**Heart-shaped cream makeup compact**

**Who and why**
- For people who touch up their bronzer away from home. They want cream and mirror in one pocket case that also makes a gift.
- One case serves several shades.

**What it must do**
- Hold 5 g (about 5 cm³) of wax-and-oil cream, poured at 70–80 °C. It contains no water, so the case keeps out dust but need not be airtight.
- Carry a mirror at least 45 mm wide that never touches the cream.
- Open to at least 130°, stay at any angle, and stand open on a table without tipping, even when used up.
- Open and shut with one thumb: 5 to 15 N at the tip.
- Survive 10 N on the tip of the fully open lid, and 1,000 openings.

**Size and look**
- Shut: at most 75 mm across and 21 mm thick.
- Filled: at most 40 g.
- Glossy purple, with no screws or ribs on show.

**Environment**
- Handbags and bathroom shelves, 0–40 °C, with cream on fingers and case.

**Business**
- 100,000 a year.
- Factory cost, filled: €1.50 or less.

**Our shop**
- We are a plastics moulder with a small press room.
- Our mould tools can have side slides but no lifters.
- Assembly is by hand in simple fixtures, with no adjusting.
- Bought hardware comes in catalogue sizes.

**Design reasoning**

**How big a heart**

The mirror and the mass limit fix the width between them. Rim, seam and mirror surround take about 14 mm of the lid's width, so a 45 mm mirror needs a case of at least 59 mm. At the full 75 mm, walls, glass and metal grow with the area. A 65 mm case comes to 34 g, 5 g of it cream, so a 75 mm one would weigh 29 × (75/65)² + 5 = 44 g, over the limit. I settle on 65 mm, with a mirror 50.6 mm wide.

The cream could be poured straight into the case. But 80 °C is close to where ABS softens, and each shade would tie up finished cases. I pour into a separate metal pan and glue it in later. The pan is 50.2 × 44.0 mm and 4 mm deep. Its floor is about 1,620 mm², so 5 cm³ stands 3.1 mm deep and leaves 0.6 mm under the rim.

**Two shells, two inserts**

A base in one piece would need its underside open to core the space round the pan, and the ribs would show. I use a closed shell with a 1.5 mm wall and weld in a deck that carries the pan's well. The lid is divided the same way. The hinge arms are 2.7 mm thick at the root and would leave sink marks on a glossy 1.5 mm wall, so they go on a mirror frame inside the lid. All four pieces are purple ABS, injection moulded. Ultrasonic welding joins them without screws or curing time, which serves the cost.

**A hinge with a cleft in the middle**

One central knuckle is the obvious hinge, but on the axis the heart's cleft is about 8 mm wide, so it would stand in open air. I put a knuckle in each lobe, 15.8 mm either side of centre: 7.8 mm wide, in an 8.1 mm slot.

The lid must stay where it is left. A plain pin would let it flop, and a separate brake costs parts. A coiled spring pin, ISO 8750 1 × 12, is both pin and brake. Free, it measures 1.10 mm. All its bores are 1.00 mm: the base's cheeks squeeze it over 3.3 mm, the knuckle over 2.5 mm. Squeeze times length gives 0.33 against 0.25, so at these sizes the pin stays fast in the cheeks and the knuckle turns. The lid weighs about 12 g, centred about 23 mm from the axis, and so needs 2.7 N mm. I estimate 23 to 45 N mm of friction at nominal sizes. Knuckle bores of 1.02 mm would give the cheeks a clearer lead, 0.33 against 0.20, but the thinnest pins in the widest of them would leave only about 2.3 to 4.5 N mm.

**Opening far enough without falling over**

Opening flat, to 180°, would put the lid's back 10.4 mm below the axis. The base would have to be about 14 mm high and the shut case just over 21 mm, with the mirror facing the ceiling. I stop the lid at 145°. Its lobes then clear the table by 0.35 mm with a base 11.3 mm high.

For the lid to swing under, the base's underside is bevelled at the back, and its flat begins 5.9 mm in front of the axis. Tipping about that line, the lid pulls 12 g × 29 mm = 350 g mm against about 17 g × 16.1 mm = 270 for a used-up base. It falls over. So a hollow heel under each slot brings the foot to 0.2 mm behind the axis, and the balance becomes about 270 against 380.

The same heels carry the stop. The flat back of each arm meets a sloping land 2.0 mm long, centred 3.6 mm from the axis. With 10 N at the tip, 10 × 56 / 3.6 = 156 N, or 78 N per arm. That is 5 MPa on the lands, but in the arm's root 78 × 3.6 / (7.8 × 2.7² / 6) = 30 MPa, before any notch effect. ABS yields at about 42. The root gets a 0.8 mm fillet.

**A click from moulded plastic**

Magnets would add bought parts, mass and cost, so the catch is moulded: a bead on the deck's tip and a groove in the lid. The bead reaches 0.4 mm past the lid's wall. On a tongue with a rigid root, about 1.0 mm thick and 4.1 mm from root to bead, that would strain the plastic 1.5 × 1.0 × 0.4 / 4.1² = 3.6%, and ABS springs back from about 1.2%. So I stand it on a thin rail between two posts, and the rail twists. My estimate is then 1.1%.

The tongue's top lies 1.6 mm above the base's rim. A 0.4 mm slit and 1.0 mm of deck above it make the deck rise 3 mm at the tip. The lid's rim moves about 0.3 mm toward the hinge while it climbs those 3 mm, more than the 0.1 mm seam, so the deck's front leans back 7°.

The groove is only 0.25 mm deep. It strips off the mould core without a lifter, and the bead still presses on its slope when shut. The base's tip ends 1.6 mm short of the lid's, which gives the thumb an edge.

**Making and assembling**

At 100,000 a year, moulds and a press tool pay for themselves. The base needs two slides for its pin bores, the frame slides for its knuckles, and the deck one for the tongue. The lid needs none. The pan is blanked from 0.3 mm DC01 steel, drawn in one stroke and trimmed. A bare trimmed rim can cut a finger reaching for cream, so the pan is tumbled until its rim is free of burrs and rounded to about 0.1 mm. It is tinned only then, since tumbling wears tin off. The mirror and pins are bought.

Two keys in the lid place the frame and a peg in the base places the deck, so the catch needs no adjusting. The order is:

1. Weld the frame into the lid and glue in the mirror.
2. Weld the deck into the base.
3. Set the knuckles in their slots and press in a pin from each side.
4. Check hinge friction and catch force.
5. Fill and cool the pan, then glue it into its well.

**Against the brief**

- Cream, 5 cm³: met; the pan takes 6.0 brim-full.
- Mirror: met, 50.6 mm wide against 45, and over 5 mm clear of the cream.
- Size: met, 64.8 × 59.0 mm and 18.45 mm thick at the hinge, the thickest place, against 75 and 21 mm.
- Mass: met, 34 g of the 40 allowed.
- Opening angle: met, 145° where 130° is asked.
- Stays at any angle: met on paper while new, and to be tested. The thinnest pins, 1.05 mm, are still squeezed by 0.03 mm in the widest bores, 1.02 mm, which leaves about 6.8 to 13.5 N mm against 2.7. What remains once the ABS has relaxed at 40 °C and worn through 1,000 openings must still be worked out. The cheeks' lead in squeeze times length is small, and with cheek bores 0.02 mm wide and knuckle bores 0.04 mm tight it is lost, at 0.26 against 0.35. The pin then turns in the cheeks, which hold the lid as well, but it must be tested that it doesn't creep out. To keep the lead, the bores need a closer tolerance or the cheeks a longer grip.
- Stands open when used up: met by the balance above.
- Thumb force, 5 to 15 N: missed at one end. I estimate 5.0 to 9.2 N to open at the nominal bite, and less to shut, since the bead's lead-in is easier. Moulding tolerance moves the bite by 0.15 mm, and at the least bite the lid may open with little more than 3 N. The catch needs a deeper bite, so that 0.15 mm matters less, on a longer, thicker tongue and a softer rail with more room behind, worked out for 5 to 15 N both ways. The shut tongue then stays more bent, so it must be tested for slackening after weeks shut at 40 °C.
- 10 N on the open lid: to be tested. The arm's root looks like the first place to give, and I claim no margin there. A notch factor of 1.4 would bring its 30 MPa to yield, so the notch must be worked out first, and the arm thickened if it comes to that. The pins bear on the knuckles' 2.5 mm bores at a similar 31 MPa. The frame's cleft, where the melt flows meet, needs the same test.
- 1,000 openings: not met on paper, and to be tested. At the greatest bite the tongue's strain is about 1.5%, over the 1.2%. The new catch must stay under that first.
- Dust: rims meet at the tip and stand 0.15 mm apart at the hinge; to be tested.
- Look: no screws or ribs show. The lid's tip is over 4 mm solid behind the groove, since coring it needs a lifter, and may sink. So may the walls over the base's solid hinge cheeks and over the 1 mm ribs. An even gloss is therefore not shown: where sample mouldings sink, the plastic behind must be thinned, and the lid's tip reshaped so that this needs no lifter.
- Cost: not costed; pieces, tools, filling and handwork must be added up against €1.50 before release. Moulded catch, friction from the pins, and welding serve it.

I accept one more trade-off. The pan's rim lies 0.3 mm under the deck near the hinge but 3.3 mm under it at the tip, where cream is harder to reach. Another risk stays open: the cream's oils can craze stressed ABS at the pin bores and the tongue, so samples must be aged with real cream. If they craze, the base, deck and frame need a plastic that withstands the oils, or less stress.

The model that follows still has the first catch, and that holds up its release.

design.py (build123d, millimetres) builds the pieces and their assembly, and ends with product, the parts list, where each made piece names the folder of its shop programs. Its other words: bodies: what moves as one, the first standing still; joins: how the copies of a body hold; joints: a tree, each at 0 in the pose drawn; holds_by: the pair that keeps a setting, or hand, or load; flexible: thin and springy; stops: copies that meet at the end of a range; followers: pushed along until they touch; order: each copy with the way it comes from, and how far; show: about six seconds of the product at work; prop: only held or worked on; limbs: a latch, tab or flap that bends as part of its piece; yearly: how many are made in a year; spec: the ratings, loads, sizes and flows of such a product; tolerances: datums, sizes and fits that matter, by piece.

FILE: design.py
"""Heart-shaped cream makeup compact: two shells on a twin friction hinge, each with a welded insert."""
from functools import cache
from math import cos, degrees, radians, sin, tan

from build123d import *


# Base and lid each have their origin in the plane of their own rim, over the hinge axis; the tip points to -y.
# A heart is the y of its tip, the tangent arcs (radius, turn) of its right half, and the radius in its cleft.
CASE = (-56, [(7, 26), (58, 35), (32, 39), (16, 76), (24, 80)], 0)
PAN = (-48.5, [(6, 23), (39, 46), (21.5, 35), (11, 66), (17, 85)], 3)
DISH = (-49.4, [(13.5, 34), (70, 13), (28, 55), (12.5, 66), (18, 85)], 4)

# Shells and inserts
BASE_H, LID_H, EDGE_R = 11.3, 7, 6.5  # the open lid's lobes clear the table
WALL, SEAM, BLEND = 1.5, 0.1, 0.3  # rim of the shells, gap round the inserts, edge radius
DRAFT, RIB_DRAFT = 1, 0.5  # degrees
PLATE, RIB = 1.1, 1  # walls of the inserts
RECESS, BOND = 0.2, 0.1  # the frame's face under the lid's rim; glue line under pan and mirror
TIP_Y = -51.6
RAMP_Y, CREST_Y, RAMP_H = -26, -49, 3  # the deck rises into the lid toward the catch
THUMB_Y, THUMB_R, THUMB_W = -54.4, 17, 17  # thumb ledge at the base's tip
SHOULDER, SKIRT_H, SKIRT_Y = 0.5, 3, -4  # widest line and skirt of the deck
WELD_INSET, WELD_RIB, DIRECTOR = 2.8, 1, 0.4  # weld rib on the base's floor and its energy director
MELT, SHEAR = 0.3, 0.1  # welds are drawn as moulded: so much melts off an energy director, and off a shear joint's side
PEG_Y, PEG_D, SOCKET_H = -41, 1.8, 2.5  # a peg on the base's floor places the deck next to the catch
SPRUE_Y, SPRUE_D = -26, 2.4  # the deck is gated under its well; the stub hangs clear of the base's floor
GATE_GAP = 0.6  # the frame is gated on its straight end, which keeps so far off the lid's wall

# Hinge
OPEN = 145
REACH, RIM_GAP = 3.4, 0.15  # axis under the lid's rim; the rims stay apart at the hinge and meet at the tip
DROP = REACH - RIM_GAP  # axis under the base's rim
SHUT = OPEN + degrees(RIM_GAP / -THUMB_Y)
HINGE_X, SLOT_W, SLOT_Y = 15.8, 8.1, -2.2
KNUCKLE_W, KNUCKLE_R = 7.8, 1.9
ARM_Y, LAND_Z, ARM_BACK = 2.9, -0.8, 115  # the arm's flat back is the lid's stop; where it ends, and meets the knuckle
ARM_FILLET = 0.8  # the arm's front carries the pull of the stop
ROOT_Y = (KNUCKLE_R - (REACH + RECESS) * sin(radians(OPEN))) / cos(radians(OPEN))  # root of the arm's front
PAD_H, PAD_Y = 2.8, -3  # each arm stands on a pad
TAB_H = 1.5  # the pad's tab seats in a notch in the lid's rim
KEY_Y, KEY_L = -0.6, 7  # a key in the lid is welded into each pad, places the frame and holds the arm
HEEL_Y, HEEL_WALL = -7, 1.2  # under each slot a hollow heel stops the arm and keeps the open case from tipping
ROLL_R, ROLL_FROM = 3.2, 12  # the lid rolls round the lobes and lies clear of a bevel under them
CHEEK_X, CHEEK_Y, SLOT_WALL = 8.4, -2.2, 1.1
PIN_D, PIN_L, PIN_X = 1, 12, 9.5  # coiled spring pin ISO 8750, and the x of its inner end
CHEEK_D, KNUCKLE_D, GRIP = 1, 1, 2.5  # the pin is fast in the cheeks; the knuckle turns on a shorter bore
BORE_BAND = [-0.04, 0.02]  # both bores stay under the thinnest pin of ISO 8750, 1.05 across
MOUTH_X, MOUTH_D, MOUTH_L, RELIEF_D = 21.8, 1.5, 2, 1.2  # spot face in the lobe, and the knuckle's lead-in
PIN_FREE, PIN_END, PIN_LEAD = 1.1, 0.9, 0.3  # the pin as it comes, with its chamfers; the bores squeeze it
PIN_WALL = 0.18

# Catch: a bead on a tongue in front of the well's closed wall, and a groove in the lid's tip wall
FRONT_Y = TIP_Y + SEAM
LEAN = 7  # the deck's front leans away from the lid's swing
BEAD_L, GROOVE_L = 8, 9.5
BITE = 0.4  # the bead's reach past the lid's wall
GROOVE, GROOVE_H, LIP_H = 0.25, 0.4, 0.55  # shallower than the bite, so that the bead presses on its slope when shut
BEAD_Z = LIP_H + 0.9 * GROOVE  # the bead's crest lies near the top of that slope
LEAD_IN, HOLD = 35, 45  # slopes over and under the bead
TONGUE_W, TONGUE_T, TONGUE_ROOT, TONGUE_TOP = BEAD_L, 1.1, -3.3, 1.6
RAIL_H, POST, SIDE_SLIT, TOP_SLIT = 4.3, 1.3, 2, 0.4  # the tongue stands on a rail between two posts
NOSE, POCKET_L = 0.9, 4.2  # the well's wall behind the tongue, and the length of the posts

# Pan, cream and mirror
SHEET, PAN_H, PAN_R, CREAM_H = 0.3, 4, 0.9, 3  # depths and bottom radius
RIM_R = 0.1  # the pan's rim is tumbled round, so that it can't cut a finger
PAN_SUNK, PAN_PLAY = 0.3, 0.2
WELL_H = PAN_SUNK + PAN_H + BOND
UNDERSIDE = -WELL_H - PLATE
HEADROOM = BASE_H - WALL + UNDERSIDE  # between the base's floor and the well
FLOOR = LID_H - WALL
DISH_FACE = [(0, 0), (0.65, 3.4), (1.5, 4.4), (1.55, 5), (1.1, FLOOR + MELT)]  # inset and depth of the wall round the mirror
DISH_BACK = [(-1.1, 0.5), (-0.55, 3.4), (0.3, 4.4), (0.5, 5), (0.9, FLOOR + MELT)]  # its energy director keeps off the glass
GLASS, GLASS_INSET, ARRIS = 1.1, 1.8, 0.4  # the mirror's edge is ground to a bevel

HINGES = [(HINGE_X, 0), (-HINGE_X, 0)]
BEHIND, BEFORE = (Align.CENTER, Align.MIN), (Align.CENTER, Align.MAX)
LAND = [Vector(ARM_Y, REACH + z).rotate(Axis.Z, -OPEN) - (0, DROP) for z in (LAND_Z, TAB_H - BLEND)]  # y and z of the stop's edges


def slope(angle):
    return tan(radians(angle))


def up(z):
    return Plane.XY.offset(z)


def down(z):
    return Plane((0, 0, z), x_dir=(-1, 0, 0), z_dir=(0, 0, -1))


def across(y, z=0, lean=0):
    """An upright plane across the case that faces the hinge; its top leans toward the hinge."""
    return Plane((0, y, z), z_dir=(0, 1, -slope(lean)))


def about_axis(angle, radius, drop=DROP):
    """A (y, z) point about the hinge axis, so many degrees back from straight up."""
    return radius * sin(radians(angle)), radius * cos(radians(angle)) - drop


def heart(shape, inset=0):
    tip, arcs, cleft = shape
    with BuildSketch() as outline:
        with BuildLine():
            at, way = (0, tip + inset), (1, 0)
            for radius, turn in arcs:
                arc = JernArc(at, way, radius - inset, turn)
                at, way = arc @ 1, arc % 1
            Line(at, (0, tip + inset))
        make_face()
        split(bisect_by=Plane.YZ)
        mirror(about=Plane.YZ)
        notch = outline.vertices().filter_by_position(Axis.X, -0.01, 0.01).sort_by(Axis.Y)[-1]
        fillet(notch, cleft + inset if cleft else BLEND)
    return outline.sketch


def plug(shape, inset, plane, height, taper=DRAFT):
    """A heart that narrows away from a plane."""
    with BuildPart() as body:
        with BuildSketch():
            add(heart(shape, inset))
        extrude(amount=height, taper=taper)
    return plane.location * body.part


@cache
def dome(plane, height, inset=0):
    """The outside of a shell, or with an inset the room in it."""
    with BuildPart() as body:
        add(plug(CASE, inset, Plane.XY, height - inset))
        fillet(body.edges().group_by(Axis.Z)[-1], EDGE_R - inset)
    return plane.location * body.part


def ramp(lift=0):
    """All that lies under the deck's top line, lifted."""
    foot, crest = Vector(RAMP_Y, lift), Vector(CREST_Y, RAMP_H + lift)
    with BuildPart() as body:
        with BuildSketch(Plane.YZ):
            with BuildLine():
                TangentArc(foot, (foot + crest) / 2, tangent=(-1, 0))
                TangentArc(crest, (foot + crest) / 2, tangent=(1, 0))
                Polyline(crest, (-80, crest.Y), (-80, -40), (30, -40), (30, lift), foot)
            make_face()
        extrude(amount=60, both=True)
    return body.part


def roll(inset=0):
    """The back of the base from the side: rounded about the hinge axis, and bevelled below along the open lid."""
    first, last = about_axis(ROLL_FROM, ROLL_R - inset), about_axis(OPEN, ROLL_R - inset)
    with BuildPart() as body:
        with BuildSketch(Plane.YZ):
            with BuildLine():
                arc = ThreePointArc(first, about_axis(90, ROLL_R - inset), last)
                top, foot = arc @ 0 - (arc % 0) * 90, arc @ 1 + (arc % 1) * 120
                Polyline(last, foot, top, first)
            make_face()
        extrude(amount=60, both=True)
    return body.part


def slots(front=SLOT_Y):
    with BuildPart() as body:
        with BuildSketch(down(0)), Locations((0, front)), Locations(HINGES):
            Rectangle(SLOT_W, 12, align=BEHIND)
        extrude(amount=BASE_H, taper=RIB_DRAFT)
    return body.part


def heels():
    # The sloping land of each heel lies flat on the back of the open lid's arm
    top, low = LAND
    foot = low.X - (BASE_H + low.Y) * slope(DRAFT)
    with BuildPart() as body:
        with BuildSketch(Plane.YZ):
            Polygon((HEEL_Y, top.Y), (HEEL_Y, -BASE_H), (foot, -BASE_H), low, top, align=None)
        extrude(amount=30, both=True)
        add(slots(HEEL_Y), mode=Mode.INTERSECT)
        with BuildSketch(up(-BASE_H)), Locations((0, foot - HEEL_WALL)), Locations(HINGES):
            Rectangle(SLOT_W - 2 * HEEL_WALL, 8, align=BEFORE)
        extrude(amount=BASE_H + low.Y, taper=DRAFT, mode=Mode.SUBTRACT)
    return body.part


def bores(drop, d, step_x, mouth_d):
    # Each pin goes in from the outside of its lobe, where the bore opens by a cone to a wider mouth
    with BuildPart() as body:
        with BuildSketch(up(-drop)):
            Polygon((PIN_X, 0), (30, 0), (30, mouth_d / 2 + (30 - step_x) * slope(RIB_DRAFT)), (step_x, mouth_d / 2),
                    (step_x - BLEND, d / 2), (PIN_X, d / 2), align=None)
        revolve(axis=Axis((0, 0, -drop), (1, 0, 0)))
        mirror(about=Plane.YZ)
    return body.part


def cheek_bores():
    # The mouth is open to the back, so that it leaves no feather edge on the lobe
    with BuildPart() as body:
        with BuildSketch(Plane.YZ.offset(MOUTH_X)), Locations((MOUTH_L / 2, -DROP)):
            SlotCenterToCenter(MOUTH_L, MOUTH_D + SEAM)
        extrude(amount=8, taper=-DRAFT)
        mirror(about=Plane.YZ)
        add(bores(DROP, CHEEK_D, MOUTH_X, MOUTH_D))
    return body.part


def knuckle_bores():
    return bores(REACH, KNUCKLE_D, HINGE_X - KNUCKLE_W / 2 + GRIP + BLEND, RELIEF_D)


def scoop():
    """What the thumb ledge lacks of the heart's tip."""
    with BuildPart() as body:
        with BuildSketch(down(0)), Locations((0, TIP_Y)):
            Rectangle(THUMB_W, 8, align=BEFORE)
        extrude(amount=WALL)
        with Locations((0, THUMB_Y + THUMB_R)):
            Cone(THUMB_R + 10 * slope(DRAFT), THUMB_R - 10 * slope(DRAFT), 20, mode=Mode.SUBTRACT)
    return body.part


def thumb_room():
    # Under its thumb ledge the base's tip is cut back to one wall
    with BuildPart() as body:
        with BuildSketch(down(-WALL)), Locations((0, TIP_Y - WALL)):
            Rectangle(30, 8, align=BEFORE)
        extrude(amount=BASE_H, taper=-RIB_DRAFT)
    return body.part


def weld_rib():
    floor, height = WALL - BASE_H, HEADROOM + MELT
    with BuildPart() as rib:
        add(plug(PAN, WELD_INSET, up(floor), height))
        add(plug(PAN, WELD_INSET + WELD_RIB, down(floor + height), height), mode=Mode.SUBTRACT)
        chamfer(rib.edges().group_by(Axis.Z)[-1], DIRECTOR)
    return rib.part


def make_base_shell():
    with BuildPart() as room:
        add(dome(down(0), BASE_H, WALL))
        split(bisect_by=across(TIP_Y, lean=-RIB_DRAFT))
        split(bisect_by=Plane(roll(WALL).faces().sort_by(Axis.Z)[0]), keep=Keep.BOTTOM)  # one wall inside the bevel
        # Hinge cheeks and the wall round each slot, under the deck
        with BuildSketch(up(-BASE_H)):
            with Locations((CHEEK_X, CHEEK_Y)):
                Rectangle(25, 7, align=Align.MIN)
            with Locations((HINGE_X, SLOT_Y - SLOT_WALL)):
                Rectangle(SLOT_W + 2 * WALL, 7, align=BEHIND)
            mirror(about=Plane.YZ)
        extrude(amount=BASE_H - PLATE, taper=RIB_DRAFT, mode=Mode.SUBTRACT)
    with BuildPart() as shell:
        add(dome(down(0), BASE_H))
        add(roll(), mode=Mode.INTERSECT)
        add(slots(), mode=Mode.SUBTRACT)
        add(heels())
        add([room.part, scoop(), thumb_room(), cheek_bores()], mode=Mode.SUBTRACT)
        add(weld_rib())
        # The deck seats on the peg's end, which sets the bead's height
        with BuildSketch(up(WALL - BASE_H)), Locations((0, PEG_Y)):
            Circle(PEG_D / 2)
        extrude(amount=HEADROOM, taper=RIB_DRAFT)
    return shell.part


def well():
    """The pan's seat."""
    above = RAMP_H + 1
    with BuildPart() as body:
        add(plug(PAN, -SHEET / 2 - PAN_PLAY - above * slope(DRAFT), down(above), above + WELL_H))
        fillet(body.edges().group_by(Axis.Z)[0], PAN_R / 2)
    return body.part


def pocket():
    # The room behind the tongue is open below, and ends at the wall and floor of the well
    top = TONGUE_TOP + TOP_SLIT
    with BuildPart() as body:
        with BuildSketch(down(top)), Locations((0, FRONT_Y + TONGUE_T)):
            Rectangle(TONGUE_W + 2 * SIDE_SLIT, POCKET_L, align=BEHIND)
        extrude(amount=BASE_H, taper=-RIB_DRAFT)
        add(plug(PAN, -SHEET / 2 - PAN_PLAY - NOSE - top * slope(DRAFT), down(top), top + WELL_H + PLATE), mode=Mode.SUBTRACT)
    return body.part


def hollow():
    # The room under the deck's top plate, inside its skirt
    with BuildPart() as body:
        add(plug(CASE, WALL + SEAM + RIB, up(-SKIRT_H), SKIRT_H + RAMP_H))
        split(bisect_by=across(FRONT_Y + TONGUE_T, lean=DRAFT))
        with Locations((0, SKIRT_Y, 0)):
            Box(70, 10, 10, align=(*BEHIND, Align.CENTER))
        add(ramp(-PLATE), mode=Mode.INTERSECT)
    return body.part


def make_deck():
    inset = WALL + SEAM
    # Front wall with a post on each side
    with BuildPart() as front:
        with BuildSketch(down(RAMP_H)), Locations((0, TIP_Y)):
            Rectangle(TONGUE_W + 2 * (SIDE_SLIT + POST), TONGUE_T + POCKET_L, align=BEHIND)
        extrude(amount=RAMP_H - TONGUE_ROOT + RAIL_H, taper=RIB_DRAFT)
        add(dome(up(-SHOULDER), LID_H, inset + SEAM) + dome(down(-SHOULDER), BASE_H - SHOULDER, inset + SEAM), mode=Mode.INTERSECT)
    with BuildPart() as deck:
        # Top plate and skirt; the raised edge is rounded to enter the lid
        add(dome(up(-SHOULDER), LID_H, inset))
        add(plug(CASE, inset, down(-SHOULDER), SKIRT_H - SHOULDER))
        add(hollow(), mode=Mode.SUBTRACT)
        # Wall and floor of the well
        add(plug(PAN, -SHEET / 2 - PAN_PLAY - RIB - RAMP_H * slope(DRAFT), down(RAMP_H), RAMP_H - UNDERSIDE))
        add(front.part)
        add(ramp(), mode=Mode.INTERSECT)
        add(roll(), mode=Mode.INTERSECT)
        split(bisect_by=across(FRONT_Y, -SHOULDER, LEAN))
        split(bisect_by=across(FRONT_Y, -SHOULDER, -RIB_DRAFT))
        # Socket for the peg, and the sprue's stub, which is clipped level with it
        with BuildSketch(down(UNDERSIDE)):
            with Locations((0, PEG_Y)):
                Circle(PEG_D / 2 + RIB)
                Circle(PEG_D / 2 - SHEAR, mode=Mode.SUBTRACT)
            with Locations((0, SPRUE_Y)):
                Circle(SPRUE_D / 2)
        extrude(amount=SOCKET_H, taper=DRAFT)
        add(well(), mode=Mode.SUBTRACT)
        fillet([edge for edge in deck.edges(Select.NEW) if edge.center().Z > -SEAM], BLEND)
        add([pocket(), slots()], mode=Mode.SUBTRACT)
        # A slit with rounded ends frees the tongue
        with BuildSketch(Plane.XZ.offset(-TIP_Y)) as slit, Locations((0, TONGUE_ROOT)):
            Rectangle(TONGUE_W + 2 * SIDE_SLIT, TONGUE_TOP + TOP_SLIT - TONGUE_ROOT, align=BEHIND)
            Rectangle(TONGUE_W, TONGUE_TOP - TONGUE_ROOT, align=BEHIND, mode=Mode.SUBTRACT)
            fillet(slit.vertices().group_by(Axis.Y)[0], 0.45 * SIDE_SLIT)
        extrude(amount=-TONGUE_T - SEAM, mode=Mode.SUBTRACT)
        # Bead
        rise, root = TONGUE_TOP - BEAD_Z, 2 * BITE
        with BuildSketch(Plane.YZ), Locations((TIP_Y - BITE, BEAD_Z)):
            Polygon((0, 0), (root, -root / slope(HOLD)), (root, rise), ((rise - SEAM) * slope(LEAD_IN), rise), (0, SEAM), align=None)
        extrude(amount=BEAD_L / 2, both=True)
    return deck.part


def dish(steps):
    with BuildPart() as body:
        for inset, depth in steps:
            with BuildSketch(up(depth)):
                add(heart(DISH, inset))
        loft(ruled=True)
    return body.part


def arm():
    """Knuckle and arm from the side; the arm's front stands upright when the lid is open."""
    front, back = about_axis(90 - OPEN, KNUCKLE_R, REACH), about_axis(ARM_BACK, KNUCKLE_R, REACH)
    with BuildPart() as body:
        with BuildSketch(Plane.YZ) as side:
            with BuildLine():
                Polyline(front, (ROOT_Y, RECESS), (ROOT_Y - 2 * ARM_FILLET, RECESS), (ROOT_Y, PLATE),
                         (ARM_Y, RECESS), (ARM_Y, LAND_Z), back)
                ThreePointArc(back, about_axis(180, KNUCKLE_R, REACH), front)
            make_face()
            fillet(side.vertices().sort_by_distance((ROOT_Y, RECESS))[0], ARM_FILLET)
        extrude(amount=30, both=True)
    return body.part


def notches(width, length=8):
    # The lid's rim is notched behind each arm
    with BuildPart() as body:
        with BuildSketch(), Locations((0, PAD_Y)), Locations(HINGES):
            Rectangle(width, length, align=BEHIND)
        extrude(amount=TAB_H, taper=DRAFT)
    return body.part


def keys(inset=0):
    """The lid's keys, or with an inset their slots, which are deeper to trap the melt."""
    with BuildPart() as body:
        with BuildSketch(up(TAB_H - 2 * inset)), Locations((0, KEY_Y)), Locations(HINGES):
            Rectangle(KEY_L, RIB - 2 * inset)
        extrude(amount=FLOOR, taper=-RIB_DRAFT)
    return body.part


def make_lid_shell():
    with BuildPart() as room:
        add(dish([(inset - BLEND, depth) for inset, depth in DISH_BACK[-3:]]))  # seat of the frame and the glass
        split(bisect_by=up(FLOOR), keep=Keep.BOTTOM)
        add(dome(up(0), LID_H, WALL))
        split(bisect_by=across(TIP_Y, lean=DRAFT))
        add(keys(), mode=Mode.SUBTRACT)
    with BuildPart() as shell:
        add(dome(up(0), LID_H))
        add([room.part, notches(SLOT_W + SEAM)], mode=Mode.SUBTRACT)
        # Groove for the bead, and a lead-in under its lip
        with BuildSketch(Plane.YZ):
            with Locations((TIP_Y - GROOVE, LIP_H + GROOVE / slope(HOLD))):
                Polygon((0, 0), (1, -1 / slope(HOLD)), (1, GROOVE_H + 1 / slope(LEAD_IN)), (0, GROOVE_H), align=None)
            with Locations((TIP_Y, BLEND)):
                Polygon((-slope(LEAD_IN), -1), (1, -1), (slope(LEAD_IN), 1), align=None)
        extrude(amount=GROOVE_L / 2, both=True, mode=Mode.SUBTRACT)
    return shell.part


def make_mirror_frame():
    with BuildPart() as arms:
        add(arm())
        with BuildSketch(down(RECESS)), Locations(HINGES):
            Rectangle(KNUCKLE_W, 8)
        extrude(amount=LID_H, taper=RIB_DRAFT, mode=Mode.INTERSECT)
        add(knuckle_bores(), mode=Mode.SUBTRACT)
    with BuildPart() as frame:
        # The plate, and behind each arm a pad with its tab and a slot for the lid's key
        with BuildSketch(), Locations((0, PAD_Y)), Locations(HINGES):
            Rectangle(SLOT_W + 2 * WALL, 8, align=BEHIND)
        extrude(amount=PAD_H, taper=DRAFT)
        add(ramp(RECESS + PLATE))
        add(dome(up(0), LID_H, WALL + SEAM), mode=Mode.INTERSECT)
        add(notches(SLOT_W - SEAM))
        split(bisect_by=across(ARM_Y), keep=Keep.BOTTOM)
        # Wall round the mirror
        add(dish(DISH_BACK))
        add(ramp(RECESS), mode=Mode.SUBTRACT)
        add(dish(DISH_FACE), mode=Mode.SUBTRACT)
        fillet([edge for edge in frame.edges(Select.NEW) if edge.center().Z < DISH_FACE[1][1]], BLEND)
        split(bisect_by=across(TIP_Y + GATE_GAP, lean=DRAFT))
        add(arms.part)
        add(keys(SHEAR), mode=Mode.SUBTRACT)
    return frame.part


def cup(inset, bottom, top=0):
    """The outside (inset -SHEET / 2) or the inside of the pan."""
    with BuildPart() as body:
        with BuildSketch(up(bottom)):
            add(heart(PAN, inset))
        extrude(amount=top - bottom)
        fillet(body.edges().group_by(Axis.Z)[0], PAN_R + SHEET / 2 - inset)
    return body.part


def make_pan():
    with BuildPart() as pan:
        add(cup(-SHEET / 2, -PAN_H))
        add(cup(SHEET / 2, SHEET - PAN_H), mode=Mode.SUBTRACT)
        fillet(pan.edges().group_by(Axis.Z)[-1], RIM_R)
    return pan.part


def make_cream():
    return cup(SHEET / 2, SHEET - PAN_H, SHEET - PAN_H + CREAM_H)


def make_mirror():
    with BuildPart() as glass:
        with BuildSketch(up(FLOOR - BOND - GLASS)):
            add(heart(DISH, GLASS_INSET))
        extrude(amount=GLASS)
        chamfer(glass.edges().group_by(Axis.Z)[0], ARRIS)
    return glass.part


def make_hinge_pin():
    with BuildPart() as pin:
        Cylinder(PIN_FREE / 2, PIN_L, align=(Align.CENTER, Align.CENTER, Align.MIN))
        chamfer(pin.edges().filter_by(GeomType.CIRCLE), PIN_LEAD, (PIN_FREE - PIN_END) / 2,
                reference=pin.faces().filter_by(GeomType.CYLINDER)[0])
        Hole(PIN_FREE / 2 - PIN_WALL)
    return pin.part


AXIS = (0, 0, BASE_H - DROP)
BASE = Pos(0, 0, BASE_H)
LID = Pos(AXIS) * Rot(-OPEN, 0, 0) * Pos(0, 0, REACH)
LID_FACES = (0, -sin(radians(OPEN)), -cos(radians(OPEN)))

if __name__ == "__main__":
    pin = make_hinge_pin()
    assembly = Compound(children=[
        BASE * make_base_shell(),  # Base shell-1
        BASE * make_deck(),  # Deck-1
        BASE * Pos(0, 0, -PAN_SUNK) * make_pan(),  # Pan-1
        BASE * Pos(0, 0, -PAN_SUNK) * make_cream(),  # Cream-1
        LID * make_lid_shell(),  # Lid shell-1
        LID * make_mirror_frame(),  # Mirror frame-1
        LID * make_mirror(),  # Mirror-1
        *[Pos(AXIS) * Rot(0, 90 * side, 0) * Pos(0, 0, PIN_X) * pin for side in (1, -1)],  # Hinge pin
    ])

PURPLE = "#86308f plastic"
product = {
    "name": "Heart makeup compact",
    "yearly": 100000,

    "pieces": {
        "Base shell": {"folder": "base_shell", "material": "ABS", "finish": PURPLE},
        "Deck": {"folder": "deck", "material": "ABS", "finish": PURPLE},
        "Lid shell": {"folder": "lid_shell", "material": "ABS", "finish": PURPLE},
        "Mirror frame": {"folder": "mirror_frame", "material": "ABS", "finish": PURPLE},
        "Pan": {"folder": "pan", "material": "steel DC01", "finish": "tin"},
        "Cream": {"bought": "cream bronzer 5 g", "material": "wax", "finish": "#66340f paint", "grams": 5, "prop": True},
        "Mirror": {"bought": "glass mirror 1.1 mm, cut to shape, edges ground", "material": "glass", "finish": "chrome", "grams": 4.7},
        "Hinge pin": {"bought": f"coiled spring pin ISO 8750 {PIN_D}x{PIN_L}", "material": "stainless spring steel 301",
                      "finish": "stainless steel", "flexible": True},
    },
    "bodies": {"base": ["Base shell-1"], "lid": ["Lid shell-1", "Mirror frame-1", "Mirror-1"]},

    "joins": [
        ["Deck-1", "Base shell-1", "weld"], ["Pan-1", "Deck-1", "glue"],
        ["Mirror frame-1", "Lid shell-1", "weld"], ["Mirror-1", "Lid shell-1", "glue"],
        ["Hinge pin-1", "Base shell-1", "press"], ["Hinge pin-2", "Base shell-1", "press"],
    ],
    "joints": [{"name": "lid", "type": "hinge", "on": "base", "moves": "lid", "at": AXIS, "axis": [1, 0, 0], "range": [0, SHUT],
                "holds_by": ["Hinge pin-1", "Mirror frame-1"]}],
    "stops": [{"joint": "lid", "at": 0, "between": ["Mirror frame-1", "Base shell-1"]},
              {"joint": "lid", "at": SHUT, "between": ["Lid shell-1", "Base shell-1"]}],
    "limbs": [{"name": "catch", "of": "Deck-1", "axis": [-1, 0, 0], "range": [0, 6.4],
               "at": [0, FRONT_Y + TONGUE_T / 2, BASE_H + TONGUE_ROOT],
               "box": [[-(TONGUE_W + SIDE_SLIT) / 2, TIP_Y - 1, TONGUE_ROOT],
                       [(TONGUE_W + SIDE_SLIT) / 2, FRONT_Y + TONGUE_T, TONGUE_TOP + TOP_SLIT / 2]]}],
    "followers": [{"joint": "catch", "between": ["catch", "Lid shell-1"], "toward": -1}],
    "order": [
        {"put": ["Base shell-1"]},
        {"put": ["Deck-1"], "from": [0, 0, 1], "travel": 15},
        {"group": "lid", "steps": [
            {"put": ["Lid shell-1"]},
            {"put": ["Mirror frame-1"], "from": LID_FACES, "travel": 15},
            {"put": ["Mirror-1"], "from": LID_FACES, "travel": 15},
        ]},
        {"put": ["@lid"], "from": [0, 1, 0], "travel": 20},
        {"put": ["Hinge pin-1"], "from": [1, 0, 0], "travel": 25},
        {"put": ["Hinge pin-2"], "from": [-1, 0, 0], "travel": 25},
        {"group": "filled pan", "steps": [{"put": ["Pan-1"]}, {"put": ["Cream-1"], "from": [0, 0, 1], "travel": 10}]},
        {"put": ["@filled pan"], "from": [0, 0, 1], "travel": 10},
    ],
    "show": [{"move": {"lid": SHUT}, "seconds": 2.5}, {"move": {"lid": 35}, "seconds": 2}, {"move": {"lid": 0}, "seconds": 1.5}],
    "tolerances": {
        "Base shell": {"features": [{"at": [side * x, 0, -DROP], "size": BORE_BAND}
                                    for side in (1, -1) for x in (PIN_X + PIN_D, PIN_X + PIN_L - PIN_D)]},
        "Mirror frame": {"features": [{"at": [side * (HINGE_X - (KNUCKLE_W - GRIP) / 2), 0, -REACH], "size": BORE_BAND}
                                      for side in (1, -1)]},
    },
    "spec": {"size": [65, None, None], "grams": 34},
}
